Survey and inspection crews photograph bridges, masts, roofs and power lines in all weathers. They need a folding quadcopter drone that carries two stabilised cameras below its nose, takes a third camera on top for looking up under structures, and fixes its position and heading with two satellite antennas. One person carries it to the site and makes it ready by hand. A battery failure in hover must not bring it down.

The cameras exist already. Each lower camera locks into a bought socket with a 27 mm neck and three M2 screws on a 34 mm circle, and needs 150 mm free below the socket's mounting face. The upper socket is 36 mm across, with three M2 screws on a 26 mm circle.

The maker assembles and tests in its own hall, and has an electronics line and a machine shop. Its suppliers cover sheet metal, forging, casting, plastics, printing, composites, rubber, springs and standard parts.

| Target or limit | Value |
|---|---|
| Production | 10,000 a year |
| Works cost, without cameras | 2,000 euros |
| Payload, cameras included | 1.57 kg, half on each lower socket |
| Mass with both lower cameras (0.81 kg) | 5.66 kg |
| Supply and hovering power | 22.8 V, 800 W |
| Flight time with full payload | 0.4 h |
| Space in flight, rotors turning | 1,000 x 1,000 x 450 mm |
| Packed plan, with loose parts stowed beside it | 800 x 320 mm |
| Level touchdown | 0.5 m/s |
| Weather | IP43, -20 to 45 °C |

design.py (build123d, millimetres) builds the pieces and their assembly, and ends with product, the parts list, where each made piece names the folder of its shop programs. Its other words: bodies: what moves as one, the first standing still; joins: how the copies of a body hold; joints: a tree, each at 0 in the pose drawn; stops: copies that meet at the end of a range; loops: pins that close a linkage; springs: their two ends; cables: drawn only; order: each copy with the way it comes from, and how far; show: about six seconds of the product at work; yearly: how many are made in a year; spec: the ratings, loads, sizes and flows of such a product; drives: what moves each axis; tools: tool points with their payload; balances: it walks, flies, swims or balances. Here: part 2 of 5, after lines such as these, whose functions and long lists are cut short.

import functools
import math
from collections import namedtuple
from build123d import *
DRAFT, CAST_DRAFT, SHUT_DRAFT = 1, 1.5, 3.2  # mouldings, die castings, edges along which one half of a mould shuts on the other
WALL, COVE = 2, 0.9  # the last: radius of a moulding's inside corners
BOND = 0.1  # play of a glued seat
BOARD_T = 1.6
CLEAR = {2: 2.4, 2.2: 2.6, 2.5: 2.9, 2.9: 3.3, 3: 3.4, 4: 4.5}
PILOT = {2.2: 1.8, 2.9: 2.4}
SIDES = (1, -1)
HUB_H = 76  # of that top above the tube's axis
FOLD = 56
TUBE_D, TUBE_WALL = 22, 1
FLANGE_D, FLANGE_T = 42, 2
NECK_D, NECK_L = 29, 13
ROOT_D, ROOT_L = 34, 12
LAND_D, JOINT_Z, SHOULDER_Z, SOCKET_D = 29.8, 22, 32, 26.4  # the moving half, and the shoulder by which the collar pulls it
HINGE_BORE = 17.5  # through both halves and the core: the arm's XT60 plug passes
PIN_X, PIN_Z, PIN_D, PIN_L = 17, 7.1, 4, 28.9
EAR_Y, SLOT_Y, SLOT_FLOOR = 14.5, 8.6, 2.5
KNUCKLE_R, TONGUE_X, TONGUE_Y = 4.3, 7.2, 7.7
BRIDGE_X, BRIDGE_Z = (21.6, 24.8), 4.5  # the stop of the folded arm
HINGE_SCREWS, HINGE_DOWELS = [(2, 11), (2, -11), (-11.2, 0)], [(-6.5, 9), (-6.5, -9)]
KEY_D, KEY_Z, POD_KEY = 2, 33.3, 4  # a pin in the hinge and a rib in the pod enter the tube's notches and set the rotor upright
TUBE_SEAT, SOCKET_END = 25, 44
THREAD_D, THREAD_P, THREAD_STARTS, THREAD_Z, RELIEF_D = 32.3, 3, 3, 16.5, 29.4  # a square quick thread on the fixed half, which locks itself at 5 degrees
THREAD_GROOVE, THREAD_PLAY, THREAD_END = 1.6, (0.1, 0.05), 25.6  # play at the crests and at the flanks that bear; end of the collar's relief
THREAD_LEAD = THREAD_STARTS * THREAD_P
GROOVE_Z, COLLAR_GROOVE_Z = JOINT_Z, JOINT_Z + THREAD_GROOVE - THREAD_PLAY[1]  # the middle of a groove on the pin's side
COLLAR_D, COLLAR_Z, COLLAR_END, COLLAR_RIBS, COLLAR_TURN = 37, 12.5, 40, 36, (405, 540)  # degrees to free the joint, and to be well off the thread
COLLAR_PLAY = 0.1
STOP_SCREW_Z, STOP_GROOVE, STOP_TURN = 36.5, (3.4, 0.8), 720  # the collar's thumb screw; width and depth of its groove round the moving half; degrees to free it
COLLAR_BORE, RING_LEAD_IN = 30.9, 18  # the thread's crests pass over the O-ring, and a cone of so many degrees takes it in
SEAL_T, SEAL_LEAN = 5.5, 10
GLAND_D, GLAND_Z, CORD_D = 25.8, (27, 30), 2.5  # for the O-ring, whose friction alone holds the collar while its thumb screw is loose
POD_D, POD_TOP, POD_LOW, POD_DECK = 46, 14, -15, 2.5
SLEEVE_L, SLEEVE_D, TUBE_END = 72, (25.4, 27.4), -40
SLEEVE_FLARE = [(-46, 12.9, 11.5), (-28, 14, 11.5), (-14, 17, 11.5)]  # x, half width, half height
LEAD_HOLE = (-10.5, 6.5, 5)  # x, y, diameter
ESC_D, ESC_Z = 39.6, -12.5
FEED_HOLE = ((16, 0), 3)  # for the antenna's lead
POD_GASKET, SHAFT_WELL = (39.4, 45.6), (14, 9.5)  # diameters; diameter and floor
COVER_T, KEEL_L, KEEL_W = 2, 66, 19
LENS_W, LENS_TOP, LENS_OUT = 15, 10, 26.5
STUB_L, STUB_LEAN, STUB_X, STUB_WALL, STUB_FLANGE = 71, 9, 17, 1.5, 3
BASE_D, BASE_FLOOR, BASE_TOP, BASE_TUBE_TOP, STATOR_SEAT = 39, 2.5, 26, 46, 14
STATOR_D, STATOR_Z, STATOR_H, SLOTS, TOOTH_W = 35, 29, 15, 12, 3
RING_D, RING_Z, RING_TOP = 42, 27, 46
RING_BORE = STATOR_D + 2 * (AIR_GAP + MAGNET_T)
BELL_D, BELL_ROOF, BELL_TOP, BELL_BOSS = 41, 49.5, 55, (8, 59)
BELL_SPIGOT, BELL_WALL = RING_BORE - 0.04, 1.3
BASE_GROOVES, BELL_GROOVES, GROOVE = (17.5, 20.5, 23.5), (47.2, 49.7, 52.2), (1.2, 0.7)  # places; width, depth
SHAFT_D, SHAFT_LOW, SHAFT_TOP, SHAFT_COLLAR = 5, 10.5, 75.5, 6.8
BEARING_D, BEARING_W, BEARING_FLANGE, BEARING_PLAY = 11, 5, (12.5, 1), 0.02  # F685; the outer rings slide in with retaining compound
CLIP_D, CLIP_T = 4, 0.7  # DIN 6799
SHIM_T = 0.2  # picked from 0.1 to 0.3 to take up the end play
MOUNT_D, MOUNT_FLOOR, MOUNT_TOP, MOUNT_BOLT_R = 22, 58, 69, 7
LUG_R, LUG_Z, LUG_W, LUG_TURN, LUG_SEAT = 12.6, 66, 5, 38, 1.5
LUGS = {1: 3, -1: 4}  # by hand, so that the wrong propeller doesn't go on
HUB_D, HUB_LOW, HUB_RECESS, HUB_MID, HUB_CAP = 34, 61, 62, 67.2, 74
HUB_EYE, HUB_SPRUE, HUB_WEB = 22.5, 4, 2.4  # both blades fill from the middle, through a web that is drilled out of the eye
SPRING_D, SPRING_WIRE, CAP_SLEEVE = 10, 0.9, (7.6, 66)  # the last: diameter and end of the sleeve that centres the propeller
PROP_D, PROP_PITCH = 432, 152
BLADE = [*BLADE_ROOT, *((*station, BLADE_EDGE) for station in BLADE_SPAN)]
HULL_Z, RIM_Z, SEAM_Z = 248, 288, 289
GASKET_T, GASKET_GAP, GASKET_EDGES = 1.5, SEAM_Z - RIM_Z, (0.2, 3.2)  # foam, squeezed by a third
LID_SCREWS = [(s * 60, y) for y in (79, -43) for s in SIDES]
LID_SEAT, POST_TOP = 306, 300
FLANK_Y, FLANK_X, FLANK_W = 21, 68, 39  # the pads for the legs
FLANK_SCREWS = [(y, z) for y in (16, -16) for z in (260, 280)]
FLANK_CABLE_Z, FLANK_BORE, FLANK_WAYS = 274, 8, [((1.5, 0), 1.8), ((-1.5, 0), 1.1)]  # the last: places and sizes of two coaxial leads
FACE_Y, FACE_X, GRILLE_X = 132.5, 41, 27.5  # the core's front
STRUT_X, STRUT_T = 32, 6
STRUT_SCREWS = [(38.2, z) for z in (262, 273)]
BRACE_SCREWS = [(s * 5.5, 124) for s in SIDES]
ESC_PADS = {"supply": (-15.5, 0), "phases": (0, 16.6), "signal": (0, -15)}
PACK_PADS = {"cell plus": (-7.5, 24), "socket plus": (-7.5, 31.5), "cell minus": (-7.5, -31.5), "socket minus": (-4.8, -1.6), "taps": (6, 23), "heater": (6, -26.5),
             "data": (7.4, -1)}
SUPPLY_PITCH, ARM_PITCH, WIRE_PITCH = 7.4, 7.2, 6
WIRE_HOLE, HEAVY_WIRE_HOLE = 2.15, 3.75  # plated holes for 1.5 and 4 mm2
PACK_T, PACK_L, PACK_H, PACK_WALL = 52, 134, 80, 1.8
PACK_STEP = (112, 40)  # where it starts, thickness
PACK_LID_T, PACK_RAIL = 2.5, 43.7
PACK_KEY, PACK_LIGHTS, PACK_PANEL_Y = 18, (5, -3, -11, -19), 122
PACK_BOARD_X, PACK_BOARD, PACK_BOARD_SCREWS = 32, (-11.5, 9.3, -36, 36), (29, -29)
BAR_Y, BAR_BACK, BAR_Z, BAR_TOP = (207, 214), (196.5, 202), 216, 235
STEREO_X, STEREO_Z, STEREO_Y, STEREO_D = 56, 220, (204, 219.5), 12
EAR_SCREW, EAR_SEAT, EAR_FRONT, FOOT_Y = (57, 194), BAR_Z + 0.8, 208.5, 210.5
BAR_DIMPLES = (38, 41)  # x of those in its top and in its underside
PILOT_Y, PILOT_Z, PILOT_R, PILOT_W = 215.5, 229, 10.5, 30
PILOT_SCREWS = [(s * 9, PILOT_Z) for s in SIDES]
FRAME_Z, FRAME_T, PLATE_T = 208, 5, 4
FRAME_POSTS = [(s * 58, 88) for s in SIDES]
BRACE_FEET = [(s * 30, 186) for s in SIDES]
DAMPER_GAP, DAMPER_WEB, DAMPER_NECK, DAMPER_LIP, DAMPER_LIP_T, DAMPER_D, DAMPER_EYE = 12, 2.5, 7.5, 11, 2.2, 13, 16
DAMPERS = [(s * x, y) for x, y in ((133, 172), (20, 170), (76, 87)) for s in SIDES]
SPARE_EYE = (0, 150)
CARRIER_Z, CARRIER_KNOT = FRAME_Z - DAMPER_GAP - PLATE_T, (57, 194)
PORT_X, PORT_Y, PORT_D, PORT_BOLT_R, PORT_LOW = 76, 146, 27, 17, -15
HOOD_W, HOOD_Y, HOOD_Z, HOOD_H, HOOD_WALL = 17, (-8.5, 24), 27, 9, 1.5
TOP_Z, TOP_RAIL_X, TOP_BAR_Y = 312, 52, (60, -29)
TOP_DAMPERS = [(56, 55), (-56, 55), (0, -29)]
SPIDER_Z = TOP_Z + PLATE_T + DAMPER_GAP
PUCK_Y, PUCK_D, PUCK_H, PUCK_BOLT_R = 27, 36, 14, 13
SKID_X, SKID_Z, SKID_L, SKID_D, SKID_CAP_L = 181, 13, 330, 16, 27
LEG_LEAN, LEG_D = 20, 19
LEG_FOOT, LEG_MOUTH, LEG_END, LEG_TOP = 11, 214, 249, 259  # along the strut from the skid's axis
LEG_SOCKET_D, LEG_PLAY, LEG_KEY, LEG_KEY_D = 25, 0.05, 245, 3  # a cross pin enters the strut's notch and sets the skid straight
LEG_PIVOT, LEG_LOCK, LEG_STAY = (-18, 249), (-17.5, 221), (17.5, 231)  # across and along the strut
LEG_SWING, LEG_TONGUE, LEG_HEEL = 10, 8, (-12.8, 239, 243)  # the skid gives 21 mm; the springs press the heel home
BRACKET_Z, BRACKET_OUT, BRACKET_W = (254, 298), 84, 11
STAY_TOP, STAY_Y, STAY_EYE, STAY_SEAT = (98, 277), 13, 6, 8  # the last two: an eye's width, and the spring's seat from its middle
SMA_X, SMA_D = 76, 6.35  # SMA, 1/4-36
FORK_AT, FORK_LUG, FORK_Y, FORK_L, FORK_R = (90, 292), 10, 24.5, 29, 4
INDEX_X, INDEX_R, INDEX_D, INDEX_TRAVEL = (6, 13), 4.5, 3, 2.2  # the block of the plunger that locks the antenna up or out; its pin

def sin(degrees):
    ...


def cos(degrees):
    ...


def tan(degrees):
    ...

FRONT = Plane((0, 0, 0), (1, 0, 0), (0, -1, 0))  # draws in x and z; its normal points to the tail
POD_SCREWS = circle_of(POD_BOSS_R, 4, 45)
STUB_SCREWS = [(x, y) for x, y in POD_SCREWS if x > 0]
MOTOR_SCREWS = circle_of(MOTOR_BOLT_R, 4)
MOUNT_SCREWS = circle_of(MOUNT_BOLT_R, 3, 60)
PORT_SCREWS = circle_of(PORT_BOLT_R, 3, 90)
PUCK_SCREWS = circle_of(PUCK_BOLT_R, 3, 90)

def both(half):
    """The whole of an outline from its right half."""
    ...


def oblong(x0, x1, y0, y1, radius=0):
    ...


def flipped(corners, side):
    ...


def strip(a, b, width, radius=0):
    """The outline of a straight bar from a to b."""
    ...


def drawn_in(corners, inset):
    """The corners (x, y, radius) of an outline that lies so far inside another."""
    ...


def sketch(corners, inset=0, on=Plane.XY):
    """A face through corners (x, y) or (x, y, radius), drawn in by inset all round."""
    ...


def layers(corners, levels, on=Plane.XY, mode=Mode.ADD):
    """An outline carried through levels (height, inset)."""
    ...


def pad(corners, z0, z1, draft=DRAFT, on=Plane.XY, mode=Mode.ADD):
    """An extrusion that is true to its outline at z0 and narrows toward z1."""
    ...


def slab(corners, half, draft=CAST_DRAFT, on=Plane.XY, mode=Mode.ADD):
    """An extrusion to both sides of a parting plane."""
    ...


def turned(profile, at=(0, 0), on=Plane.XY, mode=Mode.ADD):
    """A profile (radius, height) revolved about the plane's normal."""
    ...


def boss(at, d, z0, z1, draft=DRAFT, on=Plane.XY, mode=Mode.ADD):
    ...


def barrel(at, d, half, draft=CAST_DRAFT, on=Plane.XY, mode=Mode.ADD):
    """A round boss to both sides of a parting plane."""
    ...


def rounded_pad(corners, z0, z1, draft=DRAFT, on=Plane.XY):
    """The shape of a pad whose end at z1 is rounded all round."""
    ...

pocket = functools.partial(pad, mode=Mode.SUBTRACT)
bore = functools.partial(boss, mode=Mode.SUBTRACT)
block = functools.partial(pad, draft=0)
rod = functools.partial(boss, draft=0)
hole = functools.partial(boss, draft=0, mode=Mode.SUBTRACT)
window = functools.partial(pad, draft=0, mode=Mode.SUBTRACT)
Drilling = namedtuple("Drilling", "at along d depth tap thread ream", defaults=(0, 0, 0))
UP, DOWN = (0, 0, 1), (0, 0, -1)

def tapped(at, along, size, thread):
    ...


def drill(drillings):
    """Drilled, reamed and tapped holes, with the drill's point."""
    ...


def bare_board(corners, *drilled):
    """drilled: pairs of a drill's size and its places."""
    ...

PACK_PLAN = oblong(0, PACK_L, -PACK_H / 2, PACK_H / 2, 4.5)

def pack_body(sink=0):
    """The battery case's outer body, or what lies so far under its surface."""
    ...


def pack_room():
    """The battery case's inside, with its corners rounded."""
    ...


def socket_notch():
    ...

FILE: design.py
def make_battery_case():
    step = PACK_STEP[1]
    with BuildPart() as case:
        add(pack_body())
        add([pack_room(), socket_notch()], mode=Mode.SUBTRACT)
        for panel in ([(10, -30, 3), (62, -30, 3), (34, 30, 3), (10, 30, 3)], [(74, -30, 3), (101, -30, 3), (101, 30, 3), (46, 30, 3)]):
            pocket(panel, PACK_T, PACK_T - 0.5, 30, Plane.YZ)
        pocket(oblong(PACK_PANEL_Y - 7, PACK_PANEL_Y + 7, -24, 25, 1.5), step, step - 0.3, 30, Plane.YZ)
        hole((PACK_PANEL_Y, PACK_KEY), 8.2, step - PACK_WALL, step, on=Plane.YZ)
        for z in PACK_LIGHTS:
            hole((PACK_PANEL_Y, z), 2, step - PACK_WALL, step, on=Plane.YZ)
        for z in PACK_BOARD_SCREWS:
            boss((PACK_PANEL_Y, z), 5, step - 1, PACK_BOARD_X + BOARD_T, on=Plane.YZ)
            hole((PACK_PANEL_Y, z), PILOT[2.2], PACK_BOARD_X, step - 1, on=Plane.YZ)
    return case.part


def make_battery_lid():  # its edges run in the bay's rails
    with BuildPart() as lid:
        pad(oblong(0, PACK_L, -PACK_RAIL, PACK_RAIL, 3), PACK_LID_T, 0, on=Plane.YZ)
        layers(PACK_PLAN, [(PACK_LID_T, PACK_WALL + 0.15), (PACK_LID_T + 2, PACK_WALL + 0.3)], Plane.YZ)
        layers(PACK_PLAN, [(PACK_LID_T, PACK_WALL + 1.6), (PACK_LID_T + 2, PACK_WALL + 1.5)], Plane.YZ, Mode.SUBTRACT)
        add(socket_notch(), mode=Mode.SUBTRACT)
    return lid.part


def make_battery_key():
    """A silicone key whose skirt is pressed between board and case, and whose plunger then stands 0.2 off the switch; z = 0 is the inside of the case."""
    low = PACK_BOARD_X + BOARD_T + PACK_WALL - PACK_STEP[1]
    with BuildPart() as key:
        turned([(0, -1.6), (1.5, -1.6), (1.6, -0.8), (4.8, -0.8), (4.9, low), (6.1, low), (6, 0.4), (4.9, 0.4), (4.8, 0), (4, 0), (3.9, PACK_WALL, 0.5), (0, PACK_WALL)])
    return key.part


def make_battery_board():
    wires = [PACK_PADS[f"{end} {pole}"] for end in ("cell", "socket") for pole in ("plus", "minus")]
    return bare_board(oblong(*PACK_BOARD, 2.5), (2.4, [(0, y) for y in PACK_BOARD_SCREWS]), (HEAVY_WIRE_HOLE, wires))


# ---------------------------------------------------------------- folding joint
ALONG_PIN = Plane((0, 0, 0), (1, 0, 0), (0, -1, 0))  # draws in the hinge's x and z
FIXED_HINGE_HOLES = [Drilling((PIN_X, EAR_Y, PIN_Z), (0, -1, 0), PIN_D - 0.2, 2 * EAR_Y + 1, ream=PIN_D),
                     *(Drilling((x, y, ROOT_L), DOWN, 2.7, ROOT_L + NECK_L + 1) for x, y in HINGE_SCREWS),
                     *(Drilling((*at, -NECK_L), UP, KEY_D - 0.1, 4, ream=KEY_D - 0.02) for at in HINGE_DOWELS)]
MOVING_HINGE_HOLES = [Drilling((PIN_X, TONGUE_Y, PIN_Z), (0, -1, 0), PIN_D - 0.2, 2 * TONGUE_Y + 1, ream=PIN_D + 0.02),
                      Drilling((0, SOCKET_D / 2, KEY_Z), (0, -1, 0), KEY_D - 0.1, 4, ream=KEY_D - 0.02)]
COLLAR_HOLES = [tapped((0, COLLAR_D / 2 - 1.5, STOP_SCREW_Z), (0, -1, 0), 3, 4)]
STOCK = 0.5  # left on cast faces that are turned


def thread_grooves(radii, middle, span):
    """Cuts the quick thread between two radii, over that span along z; a groove crosses the x axis at middle."""
    low = middle - THREAD_P * math.ceil((middle - span[0] + THREAD_GROOVE) / THREAD_P)
    path = Helix(THREAD_LEAD, THREAD_LEAD, radii[0], (0, 0, low), mode=Mode.PRIVATE)
    turn = sweep(sketch(oblong(*radii, low - THREAD_GROOVE / 2, low + THREAD_GROOVE / 2), 0, FRONT), path, is_frenet=True, mode=Mode.PRIVATE)
    zone = rod((0, 0), 2 * COLLAR_D, *span, mode=Mode.PRIVATE)
    for rise in range(math.ceil((span[1] + THREAD_GROOVE - low) / THREAD_LEAD)):
        for start in range(THREAD_STARTS):
            add(Pos(0, 0, rise * THREAD_LEAD) * Rot(0, 0, 360 * start / THREAD_STARTS) * turn & zone, mode=Mode.SUBTRACT)


def make_fixed_hinge(cast=False):
    reach, top, crest = PIN_X + KNUCKLE_R, PIN_Z + KNUCKLE_R, THREAD_D / 2
    if cast:
        spigot = [(crest + STOCK, ROOT_L), (crest + 0.25, JOINT_Z)]
    else:
        spigot = [(RELIEF_D / 2, ROOT_L), (RELIEF_D / 2, THREAD_Z), (crest, THREAD_Z), (crest, JOINT_Z - 0.8), (crest - 0.8, JOINT_Z)]
    with BuildPart() as hinge:
        turned([(HINGE_BORE / 2 + 0.25, -NECK_L), (NECK_D / 2 - 0.35, -NECK_L), (NECK_D / 2, 0), (FLANGE_D / 2 - 0.1, 0), (FLANGE_D / 2, FLANGE_T), (ROOT_D / 2, FLANGE_T),
                (ROOT_D / 2 - 0.3, ROOT_L), *spigot, (HINGE_BORE / 2 + 0.35, JOINT_Z), (HINGE_BORE / 2, FLANGE_T)])
        if not cast:
            thread_grooves((RELIEF_D / 2 + 0.05, crest + 0.5), GROOVE_Z, (THREAD_Z - 0.5, JOINT_Z + 0.5))
        ears = [(6, -EAR_Y), (reach, -EAR_Y, 2), (reach, EAR_Y, 2), (6, EAR_Y)]
        lugs = layers(ears, [(0, 0.1), (FLANGE_T, 0), (top, 0.11)], mode=Mode.PRIVATE)
        rounded = block([(0, 0), (reach + 0.1, 0), (reach + 0.1, top + 0.1, KNUCKLE_R), (0, top + 0.1)], -EAR_Y - 1, EAR_Y + 1, on=ALONG_PIN, mode=Mode.PRIVATE)
        add((lugs & rounded) - rod((0, 0), NECK_D - 2, -1, ROOT_L, mode=Mode.PRIVATE))
        pocket(oblong(0, reach + 4, -SLOT_Y, SLOT_Y), SLOT_FLOOR, JOINT_Z + 1, -0.6)
        bridge = [(reach - 3, -EAR_Y + 0.5), (BRIDGE_X[1], -SLOT_Y - 2, 2), (BRIDGE_X[1], SLOT_Y + 2, 2), (reach - 3, EAR_Y - 0.5)]
        add(layers(bridge, [(0, 0.1), (FLANGE_T, 0), (BRIDGE_Z, 0.1)], mode=Mode.PRIVATE)
            - pad(oblong(0, BRIDGE_X[0], -SLOT_Y, SLOT_Y), SLOT_FLOOR, JOINT_Z + 1, -0.6, mode=Mode.PRIVATE))
        for at in HINGE_SCREWS:  # the screws' heads lie in bays of the bore
            inner = tuple(v / 2 for v in at)
            pocket(strip(inner, tuple(v * 1.215 for v in at), 4.9, 2.3), ROOT_L, JOINT_Z + 1, -0.6)
        if not cast:
            drill(FIXED_HINGE_HOLES)
    return hinge.part


def tongue_profile():
    """The moving half's tongue in x and z. Its heel meets the bridge when the arm is folded."""
    gap, top = PIN_Z - BRIDGE_Z, ROOT_L - 0.2
    heel = [(PIN_X + gap / sin(FOLD) + (z - PIN_Z) / tan(FOLD), z, radius) for z, radius in ((PIN_Z + 1.5, 0), (top, 0.5))]
    return [(TONGUE_X, JOINT_Z + 2), (TONGUE_X, 10, 4), (PIN_X - 3, PIN_Z - KNUCKLE_R, 3.5), (PIN_X + KNUCKLE_R - 0.2, PIN_Z - KNUCKLE_R, 4), *heel, (14.4, top),
            (14.4, JOINT_Z + 2)]


def make_moving_hinge(cast=False):
    land, gland, sleeve, socket, (near, far) = LAND_D / 2, GLAND_D / 2, SOCKET_D / 2, (TUBE_D + BOND) / 2, GLAND_Z
    if cast:
        rest = [(land, SHOULDER_Z + STOCK), (sleeve + 0.4, SHOULDER_Z + STOCK + 0.1), (sleeve + 0.4, SOCKET_END), (socket - 0.25, SOCKET_END), (socket - 0.75, TUBE_SEAT)]
    else:
        half, floor = STOP_GROOVE[0] / 2, sleeve - STOP_GROOVE[1]
        groove = [(r, STOP_SCREW_Z + z) for r, z in ((sleeve, -half), (floor, -half), (floor, half), (sleeve, half))]
        rest = [(land, near), (gland, near), (gland, far), (land, far), (land, SHOULDER_Z), (sleeve, SHOULDER_Z), *groove, (sleeve, SOCKET_END - 0.6), (sleeve - 0.6, SOCKET_END),
                (socket + 0.3, SOCKET_END), (socket, SOCKET_END - 0.3), (socket, TUBE_SEAT)]
    with BuildPart() as hinge:
        slab(tongue_profile(), TONGUE_Y, on=ALONG_PIN)
        turned([(land, ROOT_L - 0.2), (land + 5, ROOT_L - 0.2), (land + 5, JOINT_Z + 3), (land, JOINT_Z + 3)], mode=Mode.SUBTRACT)  # it passes inside the collar
        turned([(HINGE_BORE / 2, JOINT_Z), (land, JOINT_Z), *rest, (HINGE_BORE / 2 + 0.1, TUBE_SEAT)])
        if not cast:
            drill(MOVING_HINGE_HOLES)
    return hinge.part


RING_SEAT_Z = THREAD_END + (COLLAR_BORE - LAND_D - COLLAR_PLAY) / 2 / tan(RING_LEAD_IN)


def make_lock_collar(cast=False):
    """It screws onto the fixed half, and its lip draws the moving half against it."""
    core, sleeve, lip, rib_end = COLLAR_D / 2 - 1.1, (LAND_D + COLLAR_PLAY) / 2, (SOCKET_D + 2 * COLLAR_PLAY) / 2, COLLAR_END - 7
    root, crest = THREAD_D / 2 + THREAD_PLAY[0], COLLAR_BORE / 2
    if cast:
        inside = [(lip - 0.5, COLLAR_END), (lip - 0.3, SHOULDER_Z - 0.4), (sleeve - 0.6, SHOULDER_Z - 0.4), (crest - 0.3, COLLAR_Z)]
    else:
        inside = [(lip, COLLAR_END), (lip, SHOULDER_Z), (sleeve, SHOULDER_Z), (sleeve, RING_SEAT_Z), (crest, THREAD_END), (root + 0.05, THREAD_END), (root + 0.05, JOINT_Z),
                  (crest, JOINT_Z), (crest, COLLAR_Z + 0.6), (crest + 0.6, COLLAR_Z)]
    with BuildPart() as collar:
        turned([(core + 0.3, COLLAR_Z), (core, rib_end + 1), (core - 0.3, rib_end + 1.4), (core - 0.45, COLLAR_END - 0.8), (core - 1.2, COLLAR_END), *inside])
        if not cast:
            thread_grooves((crest - 0.5, root), COLLAR_GROOVE_Z, (COLLAR_Z - 0.5, JOINT_Z + 0.5))
        rib = loft([sketch([(core - 0.6, -half - 0.6), (out, -half), (out, half), (core - 0.6, half + 0.6)], 0, Plane.XY.offset(z))
                    for z, out, half in ((COLLAR_Z, COLLAR_D / 2 + 0.2, 0.5), (rib_end - 1, COLLAR_D / 2 - 0.1, 0.3), (rib_end, core - 0.1, 0.25))], ruled=True, mode=Mode.PRIVATE)
        with PolarLocations(0, COLLAR_RIBS):
            add(rib)
        if not cast:
            drill(COLLAR_HOLES)
    return collar.part


SEAL_FACE = Plane((0, 0, -SEAL_T), z_dir=(-sin(SEAL_LEAN), 0, cos(SEAL_LEAN)))


def make_arm_seal():
    """A wedge ring between the leaning flange and the upright hull; x is up."""
    with BuildPart() as seal:
        turned([(NECK_D / 2, 0), (FLANGE_D / 2, 0), (FLANGE_D / 2 - 0.2, -10), (NECK_D / 2 - 0.2, -10)])
        split(bisect_by=SEAL_FACE)
    return seal.part


# ---------------------------------------------------------------- pod
POD_RIM = POD_LOW + GASKET_GAP
LENS_PLAN = [(-LENS_W / 2 - 0.4, POD_RIM), (LENS_W / 2 + 0.4, POD_RIM), (LENS_W / 2, LENS_TOP, 2), (-LENS_W / 2, LENS_TOP, 2)]
POD_ROOM = POD_D / 2 - WALL - 0.1


def tube_socket(mode=Mode.SUBTRACT):
    r = (TUBE_D + BOND) / 2
    return turned([(0, -15), (r - 1.3, -15), (r - 1.1, TUBE_END), (r, TUBE_END), (r + 0.3, -SLEEVE_L), (0, -SLEEVE_L)], on=Plane.YZ, mode=mode)


def make_motor_pod():
    r, roof = POD_D / 2, POD_TOP - POD_DECK
    with BuildPart() as pod:
        turned([(0, POD_RIM), (r - 0.25, POD_RIM), (r, 0), (r - 0.25, POD_TOP, 1.2), (0, POD_TOP)])
        turned([(0, -SLEEVE_L), (SLEEVE_D[0] / 2, -SLEEVE_L), (SLEEVE_D[1] / 2, -15), (0, -15)], on=Plane.YZ)
        loft([Plane.YZ.offset(x) * Face(Wire(Edge.make_ellipse(w, h))) for x, w, h in SLEEVE_FLARE])
        turned([(0, POD_LOW), (POD_ROOM, POD_LOW), (POD_ROOM - 0.45, roof, 1), (0, roof)], mode=Mode.SUBTRACT)
        tube_socket()
        pad(oblong(-KEY_D / 2, KEY_D / 2, TUBE_D / 2 - TUBE_WALL, TUBE_D / 2 + 0.6), TUBE_END + 0.5, TUBE_END - POD_KEY, 0.6, Plane.YZ)
        for angle in (0, 120, 240):  # ribs centre the tube in the drafted socket
            block(oblong(-0.5, 0.5, -TUBE_D / 2 - 0.8, -(TUBE_D + BOND) / 2 + 0.02), TUBE_END + 0.5, 1 - SLEEVE_L, on=Plane.YZ.rotated((angle, 0, 0)))
        window(LENS_PLAN, 17, r + 1, on=Plane.YZ)
        for at in POD_SCREWS:
            boss(at, 5.4, roof + 1, ESC_Z + BOARD_T, 0.6)
            bore(at, PILOT[2.2] + 0.05, ESC_Z + BOARD_T, ESC_Z + BOARD_T + 9.5, 0.55)
            bore(at, 2.6, POD_TOP, POD_TOP - 13, 0.6)
        boss((0, 0), SHAFT_WELL[0] + 3.4, roof + 1, SHAFT_WELL[1] - 1.6, 2)
        bore((0, 0), SHAFT_WELL[0], SHAFT_WELL[1], POD_TOP, -2)
        with BuildSketch(Plane.XY.offset(roof)):
            with Locations(*MOTOR_SCREWS):
                Circle(CLEAR[3] / 2)
            with Locations(LEAD_HOLE[:2]):
                Circle(LEAD_HOLE[2] / 2)
        extrude(amount=POD_DECK, mode=Mode.SUBTRACT)
    return pod.part


def make_arm_light_lens():
    inset = [(y * (1 - BOND / LENS_W), z - BOND / 2 * (z > 0), *r) for y, z, *r in LENS_PLAN]
    with BuildPart() as lens:
        block(inset, POD_ROOM - 0.6, POD_D / 2 - 0.4, on=Plane.YZ)
        pad(oblong(-LENS_W / 2 + 0.3, LENS_W / 2 - 0.3, -10, LENS_TOP - 0.3, 2), POD_D / 2 - 0.4, LENS_OUT, 12, Plane.YZ)
        pocket(oblong(-LENS_W / 2 + 1.9, LENS_W / 2 - 1.9, -8.4, LENS_TOP - 1.9, 1.2), POD_ROOM - 0.6, LENS_OUT - 1.7, 8, Plane.YZ)
    return lens.part


def make_pod_cover():
    """The speed controller's heat sink, with the keel under the sleeve."""
    low, w = POD_LOW - COVER_T, KEEL_W / 2
    keel = [(-KEEL_L, -w + 2, 2), (-18, -w), (-18, w), (-KEEL_L, w - 2, 2)]
    with BuildPart() as cover:
        boss((0, 0), POD_D - 0.5, POD_LOW, low, 3)
        pad(keel, POD_LOW, low, 3)
        rim = layers(keel, [(POD_LOW, 0), (-11.3, 0.1)], mode=Mode.PRIVATE) - layers(keel, [(POD_LOW, 1.9), (-11.3, 1.7)], mode=Mode.PRIVATE)
        add(rim - boss((0, 0), POD_D + 0.4, POD_LOW, -11, -2,
                       mode=Mode.PRIVATE) - turned([(0, -SLEEVE_L), (SLEEVE_D[0] / 2 + 0.1, -SLEEVE_L), (SLEEVE_D[1] / 2 + 0.1, -15), (0, -15)], on=Plane.YZ, mode=Mode.PRIVATE))
        for y in (-5.1, -1.7, 1.7, 5.1):
            pad(oblong(-52, -21, y - 0.8, y + 0.8, 0.5), low, low - 2, 4)
        pad(oblong(-19, 5, -2, 2, 1), low, low - 5, 4)
        for s in SIDES:
            for y, start, end in ((5, -18, 5), (8.2, -8, 5), (11.4, -8, 5), (14.6, -8, 5), (17.8, -8, 5)):
                pad(oblong(start, end, s * y - 0.8, s * y + 0.8, 0.5), low, low - 3, 4)
        for at in POD_SCREWS:
            boss(at, 5.2, POD_LOW, ESC_Z, 3)
            hole(at, CLEAR[2.2], low, ESC_Z)
        hole(*FEED_HOLE, low, POD_LOW)
    return cover.part


def make_pod_gasket():
    with BuildPart() as gasket:
        turned(oblong(POD_GASKET[0] / 2, POD_GASKET[1] / 2, 0, GASKET_T))
    return gasket.part


STUB_TOP = POD_LOW - COVER_T
STUB_PLAN = [(-6, -7, 1.5), (-1.5, -7, 0.6), (0.5, -10, 1), (4, -9.5, 1.5), (6.5, 0, 22), (4, 9.5, 1.5), (0.5, 10, 1), (-1.5, 7, 0.6), (-6, 7, 1.5)]
STUB_SEAT = Plane((0, 0, 0), (cos(STUB_LEAN), 0, sin(STUB_LEAN)), (-sin(STUB_LEAN), 0, cos(STUB_LEAN)))  # the pod cover's underside


def make_antenna_stub():
    """z runs along the stem; the flange leans."""
    lean = STUB_L * tan(0.6)
    with BuildPart() as stub:
        layers(STUB_PLAN, [(-STUB_L, lean), (2, 0)])
        extrude(sketch([(-10.9, -15, 2), (-0.6, -15, 3), (6, 0, 20), (-0.6, 15, 3), (-10.9, 15, 2)], 0, STUB_SEAT), STUB_FLANGE / cos(STUB_LEAN), dir=DOWN)
        gusset = [(-10.3, -3.5), (-5.5, -3.5), (-5.5, -10)]
        for y in (-4, 4):
            block(gusset, y - 0.7, y + 0.7, on=FRONT)
        split(bisect_by=STUB_SEAT, keep=Keep.BOTTOM)
        layers(STUB_PLAN, [(STUB_WALL - STUB_L, STUB_WALL + lean), (2, STUB_WALL)], mode=Mode.SUBTRACT)
        for x, y in STUB_SCREWS:
            at = STUB_SEAT.from_local_coords((x - STUB_X, y, -STUB_FLANGE / 2))
            hole((at.X, at.Y), CLEAR[2.2] + 0.3, at.Z - 2, at.Z + 2.5)
    return stub.part


def make_speed_controller():
    with BuildPart() as board:
        rod((0, 0), ESC_D, 0, BOARD_T)
        with Locations(*[(*at, BOARD_T) for at in POD_SCREWS]):
            Hole(1.2)
        hole(*FEED_HOLE, 0, BOARD_T)
        for at, count in ((ESC_PADS["supply"], (1, 2)), (ESC_PADS["phases"], (3, 1))):
            with Locations((*at, BOARD_T)), GridLocations(WIRE_PITCH, WIRE_PITCH, *count):
                Hole(WIRE_HOLE / 2)
    return board.part


# ---------------------------------------------------------------- motor
def grooved(radius, places):
    width, depth = GROOVE
    return [corner for z in places for corner in ((radius, z), (radius - depth, z), (radius - depth, z + width), (radius, z + width))]


BASE_DRAINS = [Drilling((BASE_D / 2 * cos(a), BASE_D / 2 * sin(a), POD_TOP + BASE_FLOOR + 1.1), (-cos(a), -sin(a), 0), 2, 3) for a in (135, 225)]  # on the low side
BASE_HOLES = [*(tapped((*at, POD_TOP), UP, 3, 8) for at in MOTOR_SCREWS), *BASE_DRAINS]
BELL_HOLES = [tapped((*at, BELL_TOP), DOWN, 2, BELL_TOP - BELL_ROOF + 0.8) for at in MOUNT_SCREWS]

def make_motor_base(cast=False):
    r, seat, inner, floor = BASE_D / 2, STATOR_SEAT / 2, (BEARING_D + BEARING_PLAY) / 2, POD_TOP + BASE_FLOOR
    if cast:
        outer, tube = [(r + 0.6, POD_TOP), (r + 0.3, BASE_TOP)], [(seat + 0.8, STATOR_Z), (seat + 0.35, BASE_TUBE_TOP + STOCK), (inner - 0.3, BASE_TUBE_TOP + STOCK),
                (inner - 0.7, 30), (inner - 0.3, POD_TOP)]
    else:
        outer, tube = [(r, POD_TOP), *grooved(r, BASE_GROOVES), (r, BASE_TOP)], [(seat + 0.8, STATOR_Z), (seat, STATOR_Z), (seat, BASE_TUBE_TOP - 0.4), (seat - 0.4, BASE_TUBE_TOP),
                (inner, BASE_TUBE_TOP), (inner, POD_TOP)]
    with BuildPart() as base:
        turned([*outer, (r - 1.9, BASE_TOP), (r - 2.3, floor, 0.8), (seat + 1.3, floor, 0.8), *tube])
        for at in MOTOR_SCREWS:
            boss(at, 6.4, floor - 1, POD_TOP + 7, 2)
        bore(LEAD_HOLE[:2], LEAD_HOLE[2], POD_TOP, floor + 1, -1)
        if not cast:
            drill(BASE_HOLES)
    return base.part


def make_motor_bell():
    r, spigot, low = BELL_D / 2, BELL_SPIGOT / 2, STATOR_Z + STATOR_H
    with BuildPart() as bell:
        turned([(SHAFT_D / 2, BELL_ROOF), (spigot - BELL_WALL, BELL_ROOF), (spigot - BELL_WALL, low), (spigot - 0.3, low), (spigot, low + 0.3), (spigot, RING_TOP), (r, RING_TOP),
                *grooved(r, BELL_GROOVES),
                (r, BELL_TOP - 0.8), (r - 0.8, BELL_TOP), (BELL_BOSS[0] / 2, BELL_TOP), (BELL_BOSS[0] / 2, BELL_BOSS[1]), (SHAFT_D / 2, BELL_BOSS[1])])
        drill(BELL_HOLES)
    return bell.part


def make_flux_ring():
    with BuildPart() as ring:
        turned(oblong(RING_BORE / 2, RING_D / 2, RING_Z, RING_TOP))
    return ring.part


SHAFT_SHOULDER = BASE_TUBE_TOP + BEARING_FLANGE[1]
SHIM_Z = POD_TOP - BEARING_FLANGE[1] - SHIM_T
CLIP_Z = SHIM_Z - CLIP_T - 0.05
SHAFT_FIT, SHAFT_PRESS, SHAFT_PIN = SHAFT_D + 0.004, SHAFT_D + 0.03, SHAFT_D - 0.03  # k5 in its bearings; pressed into the bell; the propeller's centre pin
SHAFT_WAIST = (SHAFT_D - 0.05, POD_TOP + BEARING_W, BASE_TUBE_TOP - BEARING_W)  # diameter and ends, between the bearings' seats


def make_motor_shaft():
    r, seat, pin, (waist, low, high) = SHAFT_FIT / 2, SHAFT_PRESS / 2, SHAFT_PIN / 2, SHAFT_WAIST
    with BuildPart() as shaft:
        turned([(0, SHAFT_LOW), (r - 0.3, SHAFT_LOW), (r, SHAFT_LOW + 0.3), (r, CLIP_Z), (CLIP_D / 2, CLIP_Z), (CLIP_D / 2, CLIP_Z + CLIP_T + 0.05), (r, CLIP_Z + CLIP_T + 0.05),
                (r, low), (waist / 2, low), (waist / 2, high), (r, high), (r, SHAFT_SHOULDER),
                (SHAFT_COLLAR / 2, SHAFT_SHOULDER), (SHAFT_COLLAR / 2, BELL_ROOF), (seat, BELL_ROOF), (seat, BELL_BOSS[1] - 0.5), (pin, BELL_BOSS[1]), (pin, SHAFT_TOP - 1),
                (pin - 1, SHAFT_TOP), (0, SHAFT_TOP)])
    return shaft.part


def propeller_mount(hand):
    r = MOUNT_D / 2
    with BuildPart() as mount:
        turned([(BELL_BOSS[0] / 2 + 0.05, BELL_TOP), (r - 0.15, BELL_TOP), (r, LUG_Z), (r - 0.1, MOUNT_TOP), (r - 1.6, MOUNT_TOP), (r - 1.8, MOUNT_FLOOR),
                (BELL_BOSS[0] / 2 + 0.05, MOUNT_FLOOR)])
        lug = pad(oblong(r - 1.2, LUG_R, -LUG_W / 2, LUG_W / 2, 0.6), LUG_Z, MOUNT_TOP, 2, mode=Mode.PRIVATE)
        with PolarLocations(0, LUGS[hand]):
            add(lug)
        for at in MOUNT_SCREWS:
            hole(at, CLEAR[2], BELL_TOP, MOUNT_FLOOR)
    return mount.part


def make_anticlockwise_mount():
    return propeller_mount(1)


def make_clockwise_mount():
    return propeller_mount(-1)


# ---------------------------------------------------------------- propeller
def blade_edges(station, hand):
    """The middles of the leading and the trailing edge at a station."""
    r, lead, trail, share, *_ = station
    slope = share * PROP_PITCH / (2 * math.pi * r)
    return [Vector(r, hand * y, HUB_MID + slope * y) for y in (lead, trail)]


def blade_section(station, hand):
    lead, trail = blade_edges(station, hand)
    share, thickness, edge = station[3:]
    swell, camber = thickness - edge, 0.03 * share * (lead - trail).length
    skins = [[lead + (trail - lead) * t + Vector(0, 0, 4 * t * (1 - t) * camber + side * (edge + swell * full) / 2)
              for t, full in ((0, 0), (0.1, 0.65), (0.3, 1), (0.65, 0.68), (1, 0))] for side in SIDES]
    top, low = (Edge.make_spline(points, parameters=[0, 0.1, 0.3, 0.65, 1]) for points in (skins[0], skins[1]))
    return Face(Wire([top, Edge.make_line(skins[0][-1], skins[1][-1]), low, Edge.make_line(skins[1][0], skins[0][0])]))


HUB_HOLES = [Drilling((0, 0, HUB_CAP), DOWN, HUB_EYE, HUB_CAP - HUB_LOW)]


def propeller(hand, moulded=False):
    """It drops over the mount's lugs and is turned against its running direction, until ribs meet the lugs and the spring lifts it into their seats."""
    r, room, eye, (low, ledge) = HUB_D / 2, LUG_R + 0.5, MOUNT_D / 2 + 0.15, (HUB_RECESS, LUG_Z + LUG_SEAT)
    with BuildPart() as prop:
        blade = loft([blade_section(station, hand) for station in BLADE], mode=Mode.PRIVATE)
        turned([(0, HUB_LOW), (r - 0.2, HUB_LOW, 1), (r, HUB_MID), (r - 0.15, HUB_CAP), (0, HUB_CAP)])
        with PolarLocations(0, 2):
            add(blade)
        turned([(0, HUB_LOW), (room, HUB_LOW), (room - 0.1, low), (0, low)], mode=Mode.SUBTRACT)
        turned([(HUB_SPRUE / 2, HUB_CAP), (HUB_SPRUE / 2 + 0.5, low + HUB_WEB), (eye, low + HUB_WEB), (eye + 0.07, ledge), (room, ledge), (room + 0.15, HUB_CAP)], mode=Mode.SUBTRACT)
        seat, entry = (oblong(eye - 2, room - 0.25, -LUG_W / 2 - play, LUG_W / 2 + play, corner) for play, corner in ((0.05, 0), (0.15, COVE)))
        with PolarLocations(0, LUGS[hand]):
            add(pad(seat, LUG_Z, ledge + 0.5, -DRAFT, mode=Mode.PRIVATE), mode=Mode.SUBTRACT)
            add(pad(oblong(eye + 0.3, room + 1, hand * (LUG_W / 2 + 0.15), hand * (LUG_W / 2 + 1.8)), LUG_Z, MOUNT_TOP + LUG_SEAT, mode=Mode.PRIVATE))
        with PolarLocations(0, LUGS[hand], -hand * LUG_TURN):
            add(pad(entry, low - 0.5, ledge + 0.5, -DRAFT, mode=Mode.PRIVATE), mode=Mode.SUBTRACT)
        if not moulded:
            drill(HUB_HOLES)
    return prop.part


def make_anticlockwise_propeller(moulded=False):
    return propeller(1, moulded)


def make_clockwise_propeller(moulded=False):
    return propeller(-1, moulded)


CAP_HOLES = [Drilling((0, 0, HUB_H - 0.6), DOWN, SHAFT_D - 0.2, HUB_H - CAP_SLEEVE[1], ream=SHAFT_D)]


def make_propeller_cap(moulded=False):
    """Its reamed sleeve runs on the shaft's tip and takes the rotor's tilting moment."""
    r, room, core, (sleeve, end) = HUB_D / 2 - 0.15, LUG_R + 0.55, SHAFT_D / 2 - 0.35, CAP_SLEEVE
    with BuildPart() as cap:
        turned([(core + 0.1, end), (sleeve / 2 - 0.15, end), (sleeve / 2, HUB_CAP), (room - 1.5, HUB_CAP), (room - 1.4, HUB_CAP - 1.5), (room - 0.1, HUB_CAP - 1.5), (room, HUB_CAP),
                (r, HUB_CAP), (r - 0.04, HUB_CAP + 1), (r - 2, HUB_H), (9, HUB_H), (8.4, HUB_H - 0.6), (core, HUB_H - 0.6)])
        if not moulded:
            drill(CAP_HOLES)
    return cap.part


# ---------------------------------------------------------------- nose
STRUT_PROFILE = [(FACE_Y + 1, 277.5), (139, 277.5, 3), (174, 259, 6), (181, 246, 4), (205, 240.5, 3), (207.5, BAR_TOP + 1), (202, BAR_TOP + 1, 1), (177, 241.5, 5), (170, 251, 4),
                 (139, 257.5, 3), (FACE_Y + 1, 257.5)]
STRUT_PAD_T, STRUT_FOOT_T = 3.5, 3


def strut_holes(side):
    return [*(Drilling((side * x, FACE_Y + STRUT_PAD_T, z), (0, -1, 0), CLEAR[2.5], STRUT_PAD_T + 1) for x, z in STRUT_SCREWS),
            Drilling((side * STRUT_X, FOOT_Y, BAR_TOP + STRUT_FOOT_T), DOWN, CLEAR[2.5], STRUT_FOOT_T + 1)]


def make_right_nose_strut(cast=False):
    middle = Plane.YZ.offset(STRUT_X)
    with BuildPart() as strut:
        slab(STRUT_PROFILE, STRUT_T / 2, on=middle)
        layers([(141, 262.5, 1.2), (163, 258, 0.6), (141, 270.5, 1.2)], [(-STRUT_T / 2, -0.1), (0, 0), (STRUT_T / 2, -0.1)], middle, Mode.SUBTRACT)
        inner, outer, face = STRUT_X - STRUT_T / 2, FACE_X + 0.2, FACE_Y + STRUT_PAD_T
        outline = block([(inner, 257.2), (STRUT_X, 257), (outer, 257.4, 1.5), (outer, 277.6, 1.5), (STRUT_X, 278), (inner, 277.8)], -FACE_Y, -face - 1, on=FRONT, mode=Mode.PRIVATE)
        add(outline & block([(inner, FACE_Y), (outer, FACE_Y), (outer, face - 0.05), (STRUT_X, face + 0.1), (inner, face)], 256, 279, mode=Mode.PRIVATE))
        block(oblong(STRUT_X - STRUT_T / 2, STRUT_X + STRUT_T / 2, 201, BAR_Y[1], 1), BAR_TOP, BAR_TOP + STRUT_FOOT_T)
        if not cast:
            drill(strut_holes(1))
    return strut.part


def make_left_nose_strut(cast=False):
    with BuildPart() as strut:
        add(mirror(make_right_nose_strut(cast), Plane.YZ, mode=Mode.PRIVATE))
    return strut.part


PILOT_LEAD_Z, PILOT_LEAD_BORE = PILOT_Z - 4, 5.5
BAR_HOLES = [*(tapped((s * STRUT_X, FOOT_Y, BAR_TOP), DOWN, 2.5, 6) for s in SIDES), *(Drilling((x, BAR_BACK[0], z), (0, 1, 0), CLEAR[2], 6.5) for x, z in PILOT_SCREWS),
             Drilling((0, BAR_BACK[0], PILOT_LEAD_Z), (0, 1, 0), PILOT_LEAD_BORE, 6.5)]
FRAME_TOP = FRAME_Z + FRAME_T


def make_sensor_bar(cast=False):
    plan = both([(20, BAR_BACK[0], 2), (23.5, BAR_Y[0], 2), (51, BAR_Y[0]), (51, BAR_Y[1]), (19.5, BAR_Y[1], 1.5), (16.5, BAR_BACK[1], 1.5)])
    with BuildPart() as bar:
        pad(plan, BAR_Z, BAR_TOP + 5, 1)
        for s in SIDES:
            window(flipped([(19, BAR_TOP + 6), (24, BAR_TOP, 1.5), (45, BAR_TOP, 3), (52, BAR_TOP - 8), (52, BAR_TOP + 6)], s), -190, -220, on=FRONT)
            pocket(flipped([(23.5, 222, 1), (45, 222, 1), (45, 226.5, 1), (23.5, 226.5, 1)], s), -BAR_Y[1] - 1, -BAR_Y[1] + 3.5, 2, FRONT)
            pad(flipped([(47, 184, 4), (66, 184, 5), (66, EAR_FRONT, 1), (36, EAR_FRONT), (36, 197, 3)], s), BAR_Z, FRAME_TOP, 2)  # ear for the gimbal frame
            pad(flipped(oblong(STEREO_X - 8.6, STEREO_X + 8.6, STEREO_Y[0] - 0.2, EAR_FRONT, 0.5), s), BAR_Z, STEREO_Z, 2)
            turned([(0, -STEREO_Y[0]), (8.4, -STEREO_Y[0] - 0.9, 1), (8.2, -STEREO_Y[1], 1.2), (0, -STEREO_Y[1])], (s * STEREO_X, STEREO_Z), FRONT)
            bore((s * STEREO_X, STEREO_Z), STEREO_D + BOND, -STEREO_Y[0] - 2.5, -STEREO_Y[1], -0.6, FRONT)
            hole((s * STEREO_X, STEREO_Z), 4.5, -STEREO_Y[0] + 1, -STEREO_Y[0] - 3, on=FRONT)
            boss((s * EAR_SCREW[0], EAR_SCREW[1]), 12, BAR_Z, EAR_SEAT, 10)
            bore((s * EAR_SCREW[0], EAR_SCREW[1]), CLEAR[3], FRAME_TOP, EAR_SEAT, -2)
            bore((s * BAR_DIMPLES[0], FOOT_Y), 4, BAR_TOP, BAR_TOP - 0.8, 10)
            bore((s * BAR_DIMPLES[1], FOOT_Y), 2.5, BAR_Z, BAR_Z + 3, 3)
        block(oblong(-PILOT_W / 2, PILOT_W / 2, BAR_Z, PILOT_Z + 9), -BAR_BACK[1] + 1, -BAR_BACK[1] - 0.3, on=FRONT)
        if not cast:
            drill(BAR_HOLES)
    return bar.part


BRACE_T, BRACE_BEND = 3, (138, 180)


def make_nose_brace():
    high, low = HULL_Z - BRACE_T / 2, FRAME_TOP + BRACE_T / 2
    with BuildPart() as brace:
        pad(oblong(-12, 12, 118, BRACE_BEND[0] + 1, 2), HULL_Z, HULL_Z - BRACE_T, 2)
        for s, (x, y) in zip(SIDES, BRACE_FEET):
            ends = [(s * 7.5, BRACE_BEND[0] - 1, high, 1.3), (s * 9.5, BRACE_BEND[0] + 3, high - 2.6, 2.8), (x - s * 1.5, BRACE_BEND[1] - 3, low + 2.6, 2.8),
                    (x, BRACE_BEND[1] + 1, low, 1.3)]
            loft([sketch([(u - 3.9, z), (u - 3.7, z - h), (u + 3.7, z - h), (u + 3.9, z), (u + 3.7, z + h), (u - 3.7, z + h)], 0, FRONT.offset(-v))
                  for u, v, z, h in ends], ruled=True)
            pad(oblong(x - 4.2, x + 4.2, BRACE_BEND[1] - 1, y + 4, 2), FRAME_TOP, FRAME_TOP + BRACE_T, 2)
            hole((x, y), CLEAR[2.5], FRAME_TOP, FRAME_TOP + BRACE_T)
        for at in BRACE_SCREWS:
            hole(at, CLEAR[3], HULL_Z - BRACE_T, HULL_Z)
    return brace.part


def damper_eye(at, z0, z1):
    """The seat of a damper's neck: a web at the face z0, and room for its lip toward z1."""
    web = z0 + math.copysign(DAMPER_WEB, z1 - z0)
    hole(at, DAMPER_NECK, z0, web)
    bore(at, DAMPER_LIP + 0.6, web, z1, -3)


FRAME_POCKET = [(38, 167.5, 1), (122, 169.5, 1), (122, 175.5, 1), (86, 176.5, 3), (73, 188, 2), (40, 188, 2)]
FRAME_HOLES = [*(tapped((s * EAR_SCREW[0], EAR_SCREW[1], FRAME_TOP), DOWN, 3, FRAME_T + 1) for s in SIDES),
               *(tapped((*at, FRAME_TOP), DOWN, 2.5, FRAME_T + 1) for at in BRACE_FEET)]


def make_gimbal_frame(cast=False):
    plan = both([(76, 82), (76, 93), (60, 95, 6), (36, 121, 4), (14, 121, 3), (14, 141, 4), (37, 164, 4), (133, 167), (133, 178), (88, 179, 5), (66, 201, 3), (48, 201, 3),
                 (37, 191, 3), (24, 191, 2), (24, 179, 2)])
    with BuildPart() as frame:
        pad(plan, FRAME_Z, FRAME_TOP, 2)
        for at in DAMPERS:
            boss(at, DAMPER_EYE, FRAME_Z, FRAME_TOP, 2)
        pocket(oblong(-9.5, 9.5, 117, 141, 3), FRAME_Z, FRAME_TOP, -2)
        pocket(oblong(-36, 36, 86.5, 89.5, 1.4), FRAME_Z, FRAME_TOP, -2)
        for s in SIDES:
            pocket(flipped([(7, 94, 2), (52, 94, 1.5), (35, 113, 3), (7, 113, 2)], s), FRAME_Z, FRAME_TOP, -2)
        for s in SIDES:  # the plate is cored from below
            pocket(flipped(FRAME_POCKET, s), FRAME_Z, FRAME_Z + 3, 3)
        for at in (*DAMPERS, SPARE_EYE):
            damper_eye(at, FRAME_Z, FRAME_TOP)
        for at in FRAME_POSTS:
            hole(at, CLEAR[2.9], FRAME_Z, FRAME_Z + 2.5)
            bore(at, CLEAR[2.9], FRAME_Z + 2.5, FRAME_TOP, -3)
        if not cast:
            drill(FRAME_HOLES)
    return frame.part


def make_gimbal_carrier():
    top, outer, inner, rear = CARRIER_Z + PLATE_T, *DAMPERS[::2]
    port, knot = (PORT_X, PORT_Y), CARRIER_KNOT
    with BuildPart() as carrier:
        pad(strip(inner, (-inner[0], inner[1]), 8), top, CARRIER_Z, 2)
        pad(strip(knot, (-knot[0], knot[1]), 3.4), top, CARRIER_Z, 2)
        for s in SIDES:
            for a, b, width in ((outer, knot, 6), (knot, inner, 4.5), (outer, port, 6), (inner, port, 7), (rear, port, 7)):
                pad(strip(*flipped([a, b], s), width), top, CARRIER_Z, 2)
            for at, d in ((knot, 12), (port, 42)):
                boss((s * at[0], at[1]), d, top, CARRIER_Z, 2)
        for at in DAMPERS:
            boss(at, DAMPER_EYE, top, CARRIER_Z, 2)
            damper_eye(at, top, CARRIER_Z)
        for s in SIDES:
            bore((s * knot[0], knot[1]), 5, top, CARRIER_Z, -2)
            bore((s * PORT_X, PORT_Y), PORT_D + 0.3, top, CARRIER_Z, -2)
            for x, y in PORT_SCREWS:
                bore((s * PORT_X + x, PORT_Y + y), CLEAR[2] + 0.2, top, CARRIER_Z, -2)
    return carrier.part


def hood_notch():
    return pad(oblong(-4.2, 4.2, HOOD_Y[0] - 1, HOOD_Y[0] + 3), HOOD_Z, HOOD_Z + HOOD_H - HOOD_WALL - 1, SHUT_DRAFT, mode=Mode.PRIVATE)


def make_port_hood():
    """It sits on a gimbal port's shoulder, and lets the leads out aft."""
    plan, top = oblong(-HOOD_W / 2, HOOD_W / 2, *HOOD_Y, 2), HOOD_Z + HOOD_H
    with BuildPart() as hood:
        layers(plan, [(HOOD_Z, 0), (top - 0.8, 0.2), (top, 1)])
        add(rounded_pad([(x, y, COVE + 0.3) for x, y, _ in drawn_in(plan, HOOD_WALL)], HOOD_Z, top - HOOD_WALL), mode=Mode.SUBTRACT)
        add(hood_notch(), mode=Mode.SUBTRACT)
    return hood.part


def make_damper():
    """A hollow silicone barrel with a lip at each end; z = 0 is its middle."""
    gap, web, neck, lip = DAMPER_GAP / 2, DAMPER_GAP / 2 + DAMPER_WEB, DAMPER_NECK / 2, DAMPER_LIP / 2
    half = [(lip, gap - 0.8), (lip, gap), (neck, gap), (neck, web), (lip, web), (lip, web + DAMPER_LIP_T, 1)]
    with BuildPart() as damper:
        turned([(2, -web - DAMPER_LIP_T), *((r, -z, *c) for r, z, *c in reversed(half)), (lip - 0.8, -gap + 1.4), (DAMPER_D / 2 + 1.2, 0, 6), (lip - 0.8, gap - 1.4), *half,
                (0, web + DAMPER_LIP_T), (0, web - 0.5), (1.7, web - 0.5)])
    return damper.part


# ---------------------------------------------------------------- upward mount
TOP_FOOT_Z, LID_COUNTERBORE = LID_SEAT + 3, 6.4  # DIN 974, M3


def make_upward_frame():
    top, (front, rear), x = TOP_Z + PLATE_T, TOP_BAR_Y, TOP_RAIL_X
    with BuildPart() as frame:
        pad(both([(x + 2.5, rear - 4, 2), (x + 2.5, 67, 2), (x - 2.5, 67, 1), (x - 2.5, 62, 2), (42, 61, 2), (36, 66, 2), (30, front + 3, 2)]), TOP_Z, top, 2)
        pocket(both([(x - 2.5, rear + 4, 2), (x - 2.5, 55, 2), (40, 55, 2), (30, front - 2, 2)]), TOP_Z, top, -2)
        for s in SIDES:
            for (u, v), y in zip(LID_SCREWS[::2], (65, rear - 1)):
                pad(strip((s * x, y), (s * u, v), 5.5), TOP_Z, top, 2)
                turned([(0, LID_SEAT), (4.2, LID_SEAT), (4.5, TOP_Z), (4.42, top), (0, top)], (s * u, v))
            pocket(flipped(oblong(11, 44, rear - 1.2, rear + 1.2, 0.8), s), TOP_Z, top, -2)
            pocket(flipped([(33, 61, 0.5), (38, 57.8, 0.5), (39.5, 59.3, 0.5), (36, 62.8, 0.5)], s), TOP_Z, top, -2)
            for y in (44, 28, 7, -9, rear):
                bore((s * x, y), 2.6, top, top - 1, 10)
        for at in TOP_DAMPERS:
            boss(at, DAMPER_EYE, TOP_Z, top, 2)
            damper_eye(at, top, TOP_Z)
        for at in LID_SCREWS:
            bore(at, LID_COUNTERBORE, TOP_FOOT_Z, top, -0.6)
            hole(at, CLEAR[3], LID_SEAT, TOP_FOOT_Z)
    return frame.part


def make_upward_spider():
    top, middle = SPIDER_Z + PLATE_T, Vector(0, PUCK_Y)
    with BuildPart() as spider:
        boss((0, PUCK_Y), PUCK_D + 3, SPIDER_Z, top, 2)
        for at in TOP_DAMPERS:
            spoke = Plane(middle, Vector(at) - middle, UP)
            reach, w = (Vector(at) - middle).length, 8.5 if at[0] else 12
            pad([(10, -w), (reach, -3.6), (reach, 3.6), (10, w)], SPIDER_Z, top, 2, spoke)
            if at[0]:
                pocket([(21, -2.6, 0.8), (reach - 14, -0.8, 0.6), (reach - 14, 0.8, 0.6), (21, 2.6, 0.8)], SPIDER_Z, top, -2, spoke)
            else:
                for s in SIDES:
                    pocket([(21, s * 1.6, 0.6), (reach - 14, s * 1.3, 0.5), (reach - 14, s * 3, 0.5), (21, s * 6.4, 0.6)], SPIDER_Z, top, -2, spoke)
            boss(at, DAMPER_EYE - 0.5, SPIDER_Z, top, 2)
            damper_eye(at, SPIDER_Z, top)
        bore((0, PUCK_Y), 18, SPIDER_Z, top, -2)
        for x, y in PUCK_SCREWS:
            bore((x, PUCK_Y + y), CLEAR[2] + 0.2, SPIDER_Z, top, -2)
    return spider.part


# ---------------------------------------------------------------- legs: x outward, y = 0 in the strut's plane
LEG = Plane((SKID_X, 0, SKID_Z), (cos(LEG_LEAN), 0, sin(LEG_LEAN)), (-sin(LEG_LEAN), 0, cos(LEG_LEAN)))
BRACKET_T, LOCK_Y = 4, 6.2


def on_leg(across, along, *radius):
    """A corner beside the strut, as x and z of the aircraft."""
    p = LEG.from_local_coords((across, 0, along))
    return p.X, p.Z, *radius


PIVOT_AT, STAY_LOW = on_leg(*LEG_PIVOT), on_leg(*LEG_STAY)
STAY_L = math.dist(STAY_TOP, STAY_LOW)
STAY_STROKE = STAY_L - (Vector(PIVOT_AT) + (Vector(STAY_LOW) - Vector(PIVOT_AT)).rotate(Axis.Z, LEG_SWING) - Vector(STAY_TOP)).length
BRACKET_HOLES = [
    *(Drilling((FLANK_X, y, z), (1, 0, 0), CLEAR[3], BRACKET_T + 0.5) for y, z in FLANK_SCREWS),
    Drilling((FLANK_X, 0, FLANK_CABLE_Z), (1, 0, 0), FLANK_BORE, BRACKET_T + 0.5),
    Drilling((SMA_X, 0, BRACKET_Z[1]), DOWN, SMA_D - 0.15, 4),
    *(Drilling((FORK_AT[0] + FORK_R * x, 0, FORK_AT[1] + FORK_R * z), (-x, 0, -z), INDEX_D + 0.1, 2.5) for x, z in ((1, 0), (0, 1))),
    *(Drilling((x, half, z), (0, -1, 0), PIN_D - 0.2, 2 * half + 1, ream=PIN_D - 0.03) for (x, z), half in ((FORK_AT, FORK_LUG), (PIVOT_AT, LEG_TONGUE))),
    *(tapped((STAY_TOP[0], s * STAY_Y, STAY_TOP[1]), (0, -s, 0), 3, 7) for s in SIDES),
]
SOCKET_HOLES = [
    Drilling((0, 0, LEG_MOUTH), UP, LEG_D - 0.1, LEG_END - LEG_MOUTH + 1, ream=LEG_D),
    Drilling((LEG_PIVOT[0], LEG_SOCKET_D / 2, LEG_PIVOT[1]), (0, -1, 0), PIN_D - 0.2, LEG_SOCKET_D + 1, ream=PIN_D + 0.02),
    Drilling((0, LEG_SOCKET_D / 2, LEG_KEY), (0, -1, 0), LEG_KEY_D - 0.1, LEG_SOCKET_D + 1, ream=LEG_KEY_D - 0.03),
    Drilling((LEG_LOCK[0], LOCK_Y, LEG_LOCK[1]), (0, -1, 0), CLEAR[4], LOCK_Y - 0.6), tapped((LEG_LOCK[0], -LOCK_Y, LEG_LOCK[1]), (0, 1, 0), 4, LOCK_Y + 0.4),
    *(tapped((LEG_STAY[0], s * STAY_Y, LEG_STAY[1]), (0, -s, 0), 3, 7) for s in SIDES),
]


def make_leg_bracket(cast=False):
    (low, high), (x, z), (near, far) = BRACKET_Z, FORK_AT, INDEX_X
    (u, v), (heel, toe, top) = LEG_PIVOT, LEG_HEEL
    with BuildPart() as bracket:
        block([(FLANK_X, -20), (FLANK_X + BRACKET_T - 0.4, -20), (FLANK_X + BRACKET_T, 0), (FLANK_X + BRACKET_T - 0.4, 20), (FLANK_X, 20)], low - 1, high + 1)
        slab(oblong(FLANK_X - 2, BRACKET_OUT + 4, low, high), 20, 1, FRONT, Mode.INTERSECT)
        box = [(FLANK_X + 2, low), (BRACKET_OUT, low), (BRACKET_OUT, high), (FLANK_X + 2, high)]
        slab(box, BRACKET_W, 1, FRONT)
        layers(oblong(FLANK_X + BRACKET_T + 0.1, BRACKET_OUT - 3, low + 3, high - 3, 1), [(-BRACKET_W, -0.25), (0, 0), (BRACKET_W, -0.25)], FRONT, Mode.SUBTRACT)
        slab(oblong(BRACKET_OUT - 3, BRACKET_OUT + 0.2, z - 5, high + 0.2), 20, 1, FRONT)
        # The antenna's lug, with a horn and a ledge that stop its fork
        slab([(BRACKET_OUT - 1, z - FORK_R), (x + FORK_R, z - FORK_R, 3), (x + FORK_R, z + FORK_R, 3.5), (x - INDEX_R, z + FORK_R), (x - INDEX_R, z + 10), (BRACKET_OUT - 1.5, z + 10, 1)],
             FORK_LUG, 1, FRONT)
        slab([(BRACKET_OUT - 1, z - 9.5), (x + far, z - 8.5), (x + far, z - INDEX_R), (x + near, z - INDEX_R), (x + near - 1, z - 5.8), (BRACKET_OUT - 1, z - 5.8)], FORK_LUG - 0.5, 1, FRONT)
        # The stays' upper eye, and the tongue on which the leg swings
        slab(strip((BRACKET_OUT - 1, STAY_TOP[1]), STAY_TOP, 3.5), BRACKET_W - 1, 1, FRONT)
        slab(strip((BRACKET_OUT - 1.5, STAY_TOP[1] - 13), STAY_TOP, 3), BRACKET_W - 3, 1, FRONT)
        barrel(STAY_TOP, 7, STAY_Y, 1, FRONT)
        tongue = [(u + 0.5, toe, 1), (heel, toe), (heel, top), (u + 4.4, top + 2), (u + 4.4, v, 4), (u + 3.2, v + 5, 2)]
        slab([*(on_leg(*c) for c in tongue), (BRACKET_OUT - 0.5, low + 1), (FLANK_X + 3, low + 1), on_leg(u - 4.8, v - 1, 5)], LEG_TONGUE, 1, FRONT)
        layers([(75.6, low - 6.5, 0.6), (79.4, low - 0.3, 0.6), (74.4, low - 0.3, 0.6)], [(-LEG_TONGUE, -0.15), (0, 0), (LEG_TONGUE, -0.15)], FRONT, Mode.SUBTRACT)
        if not cast:
            drill(BRACKET_HOLES)
    return bracket.part


def socket_core(mode=Mode.SUBTRACT):
    r = LEG_D / 2
    return turned([(0, LEG_MOUTH), (r - 0.3, LEG_MOUTH), (r - 0.8, LEG_END), (0, LEG_END + 5)], mode=mode)
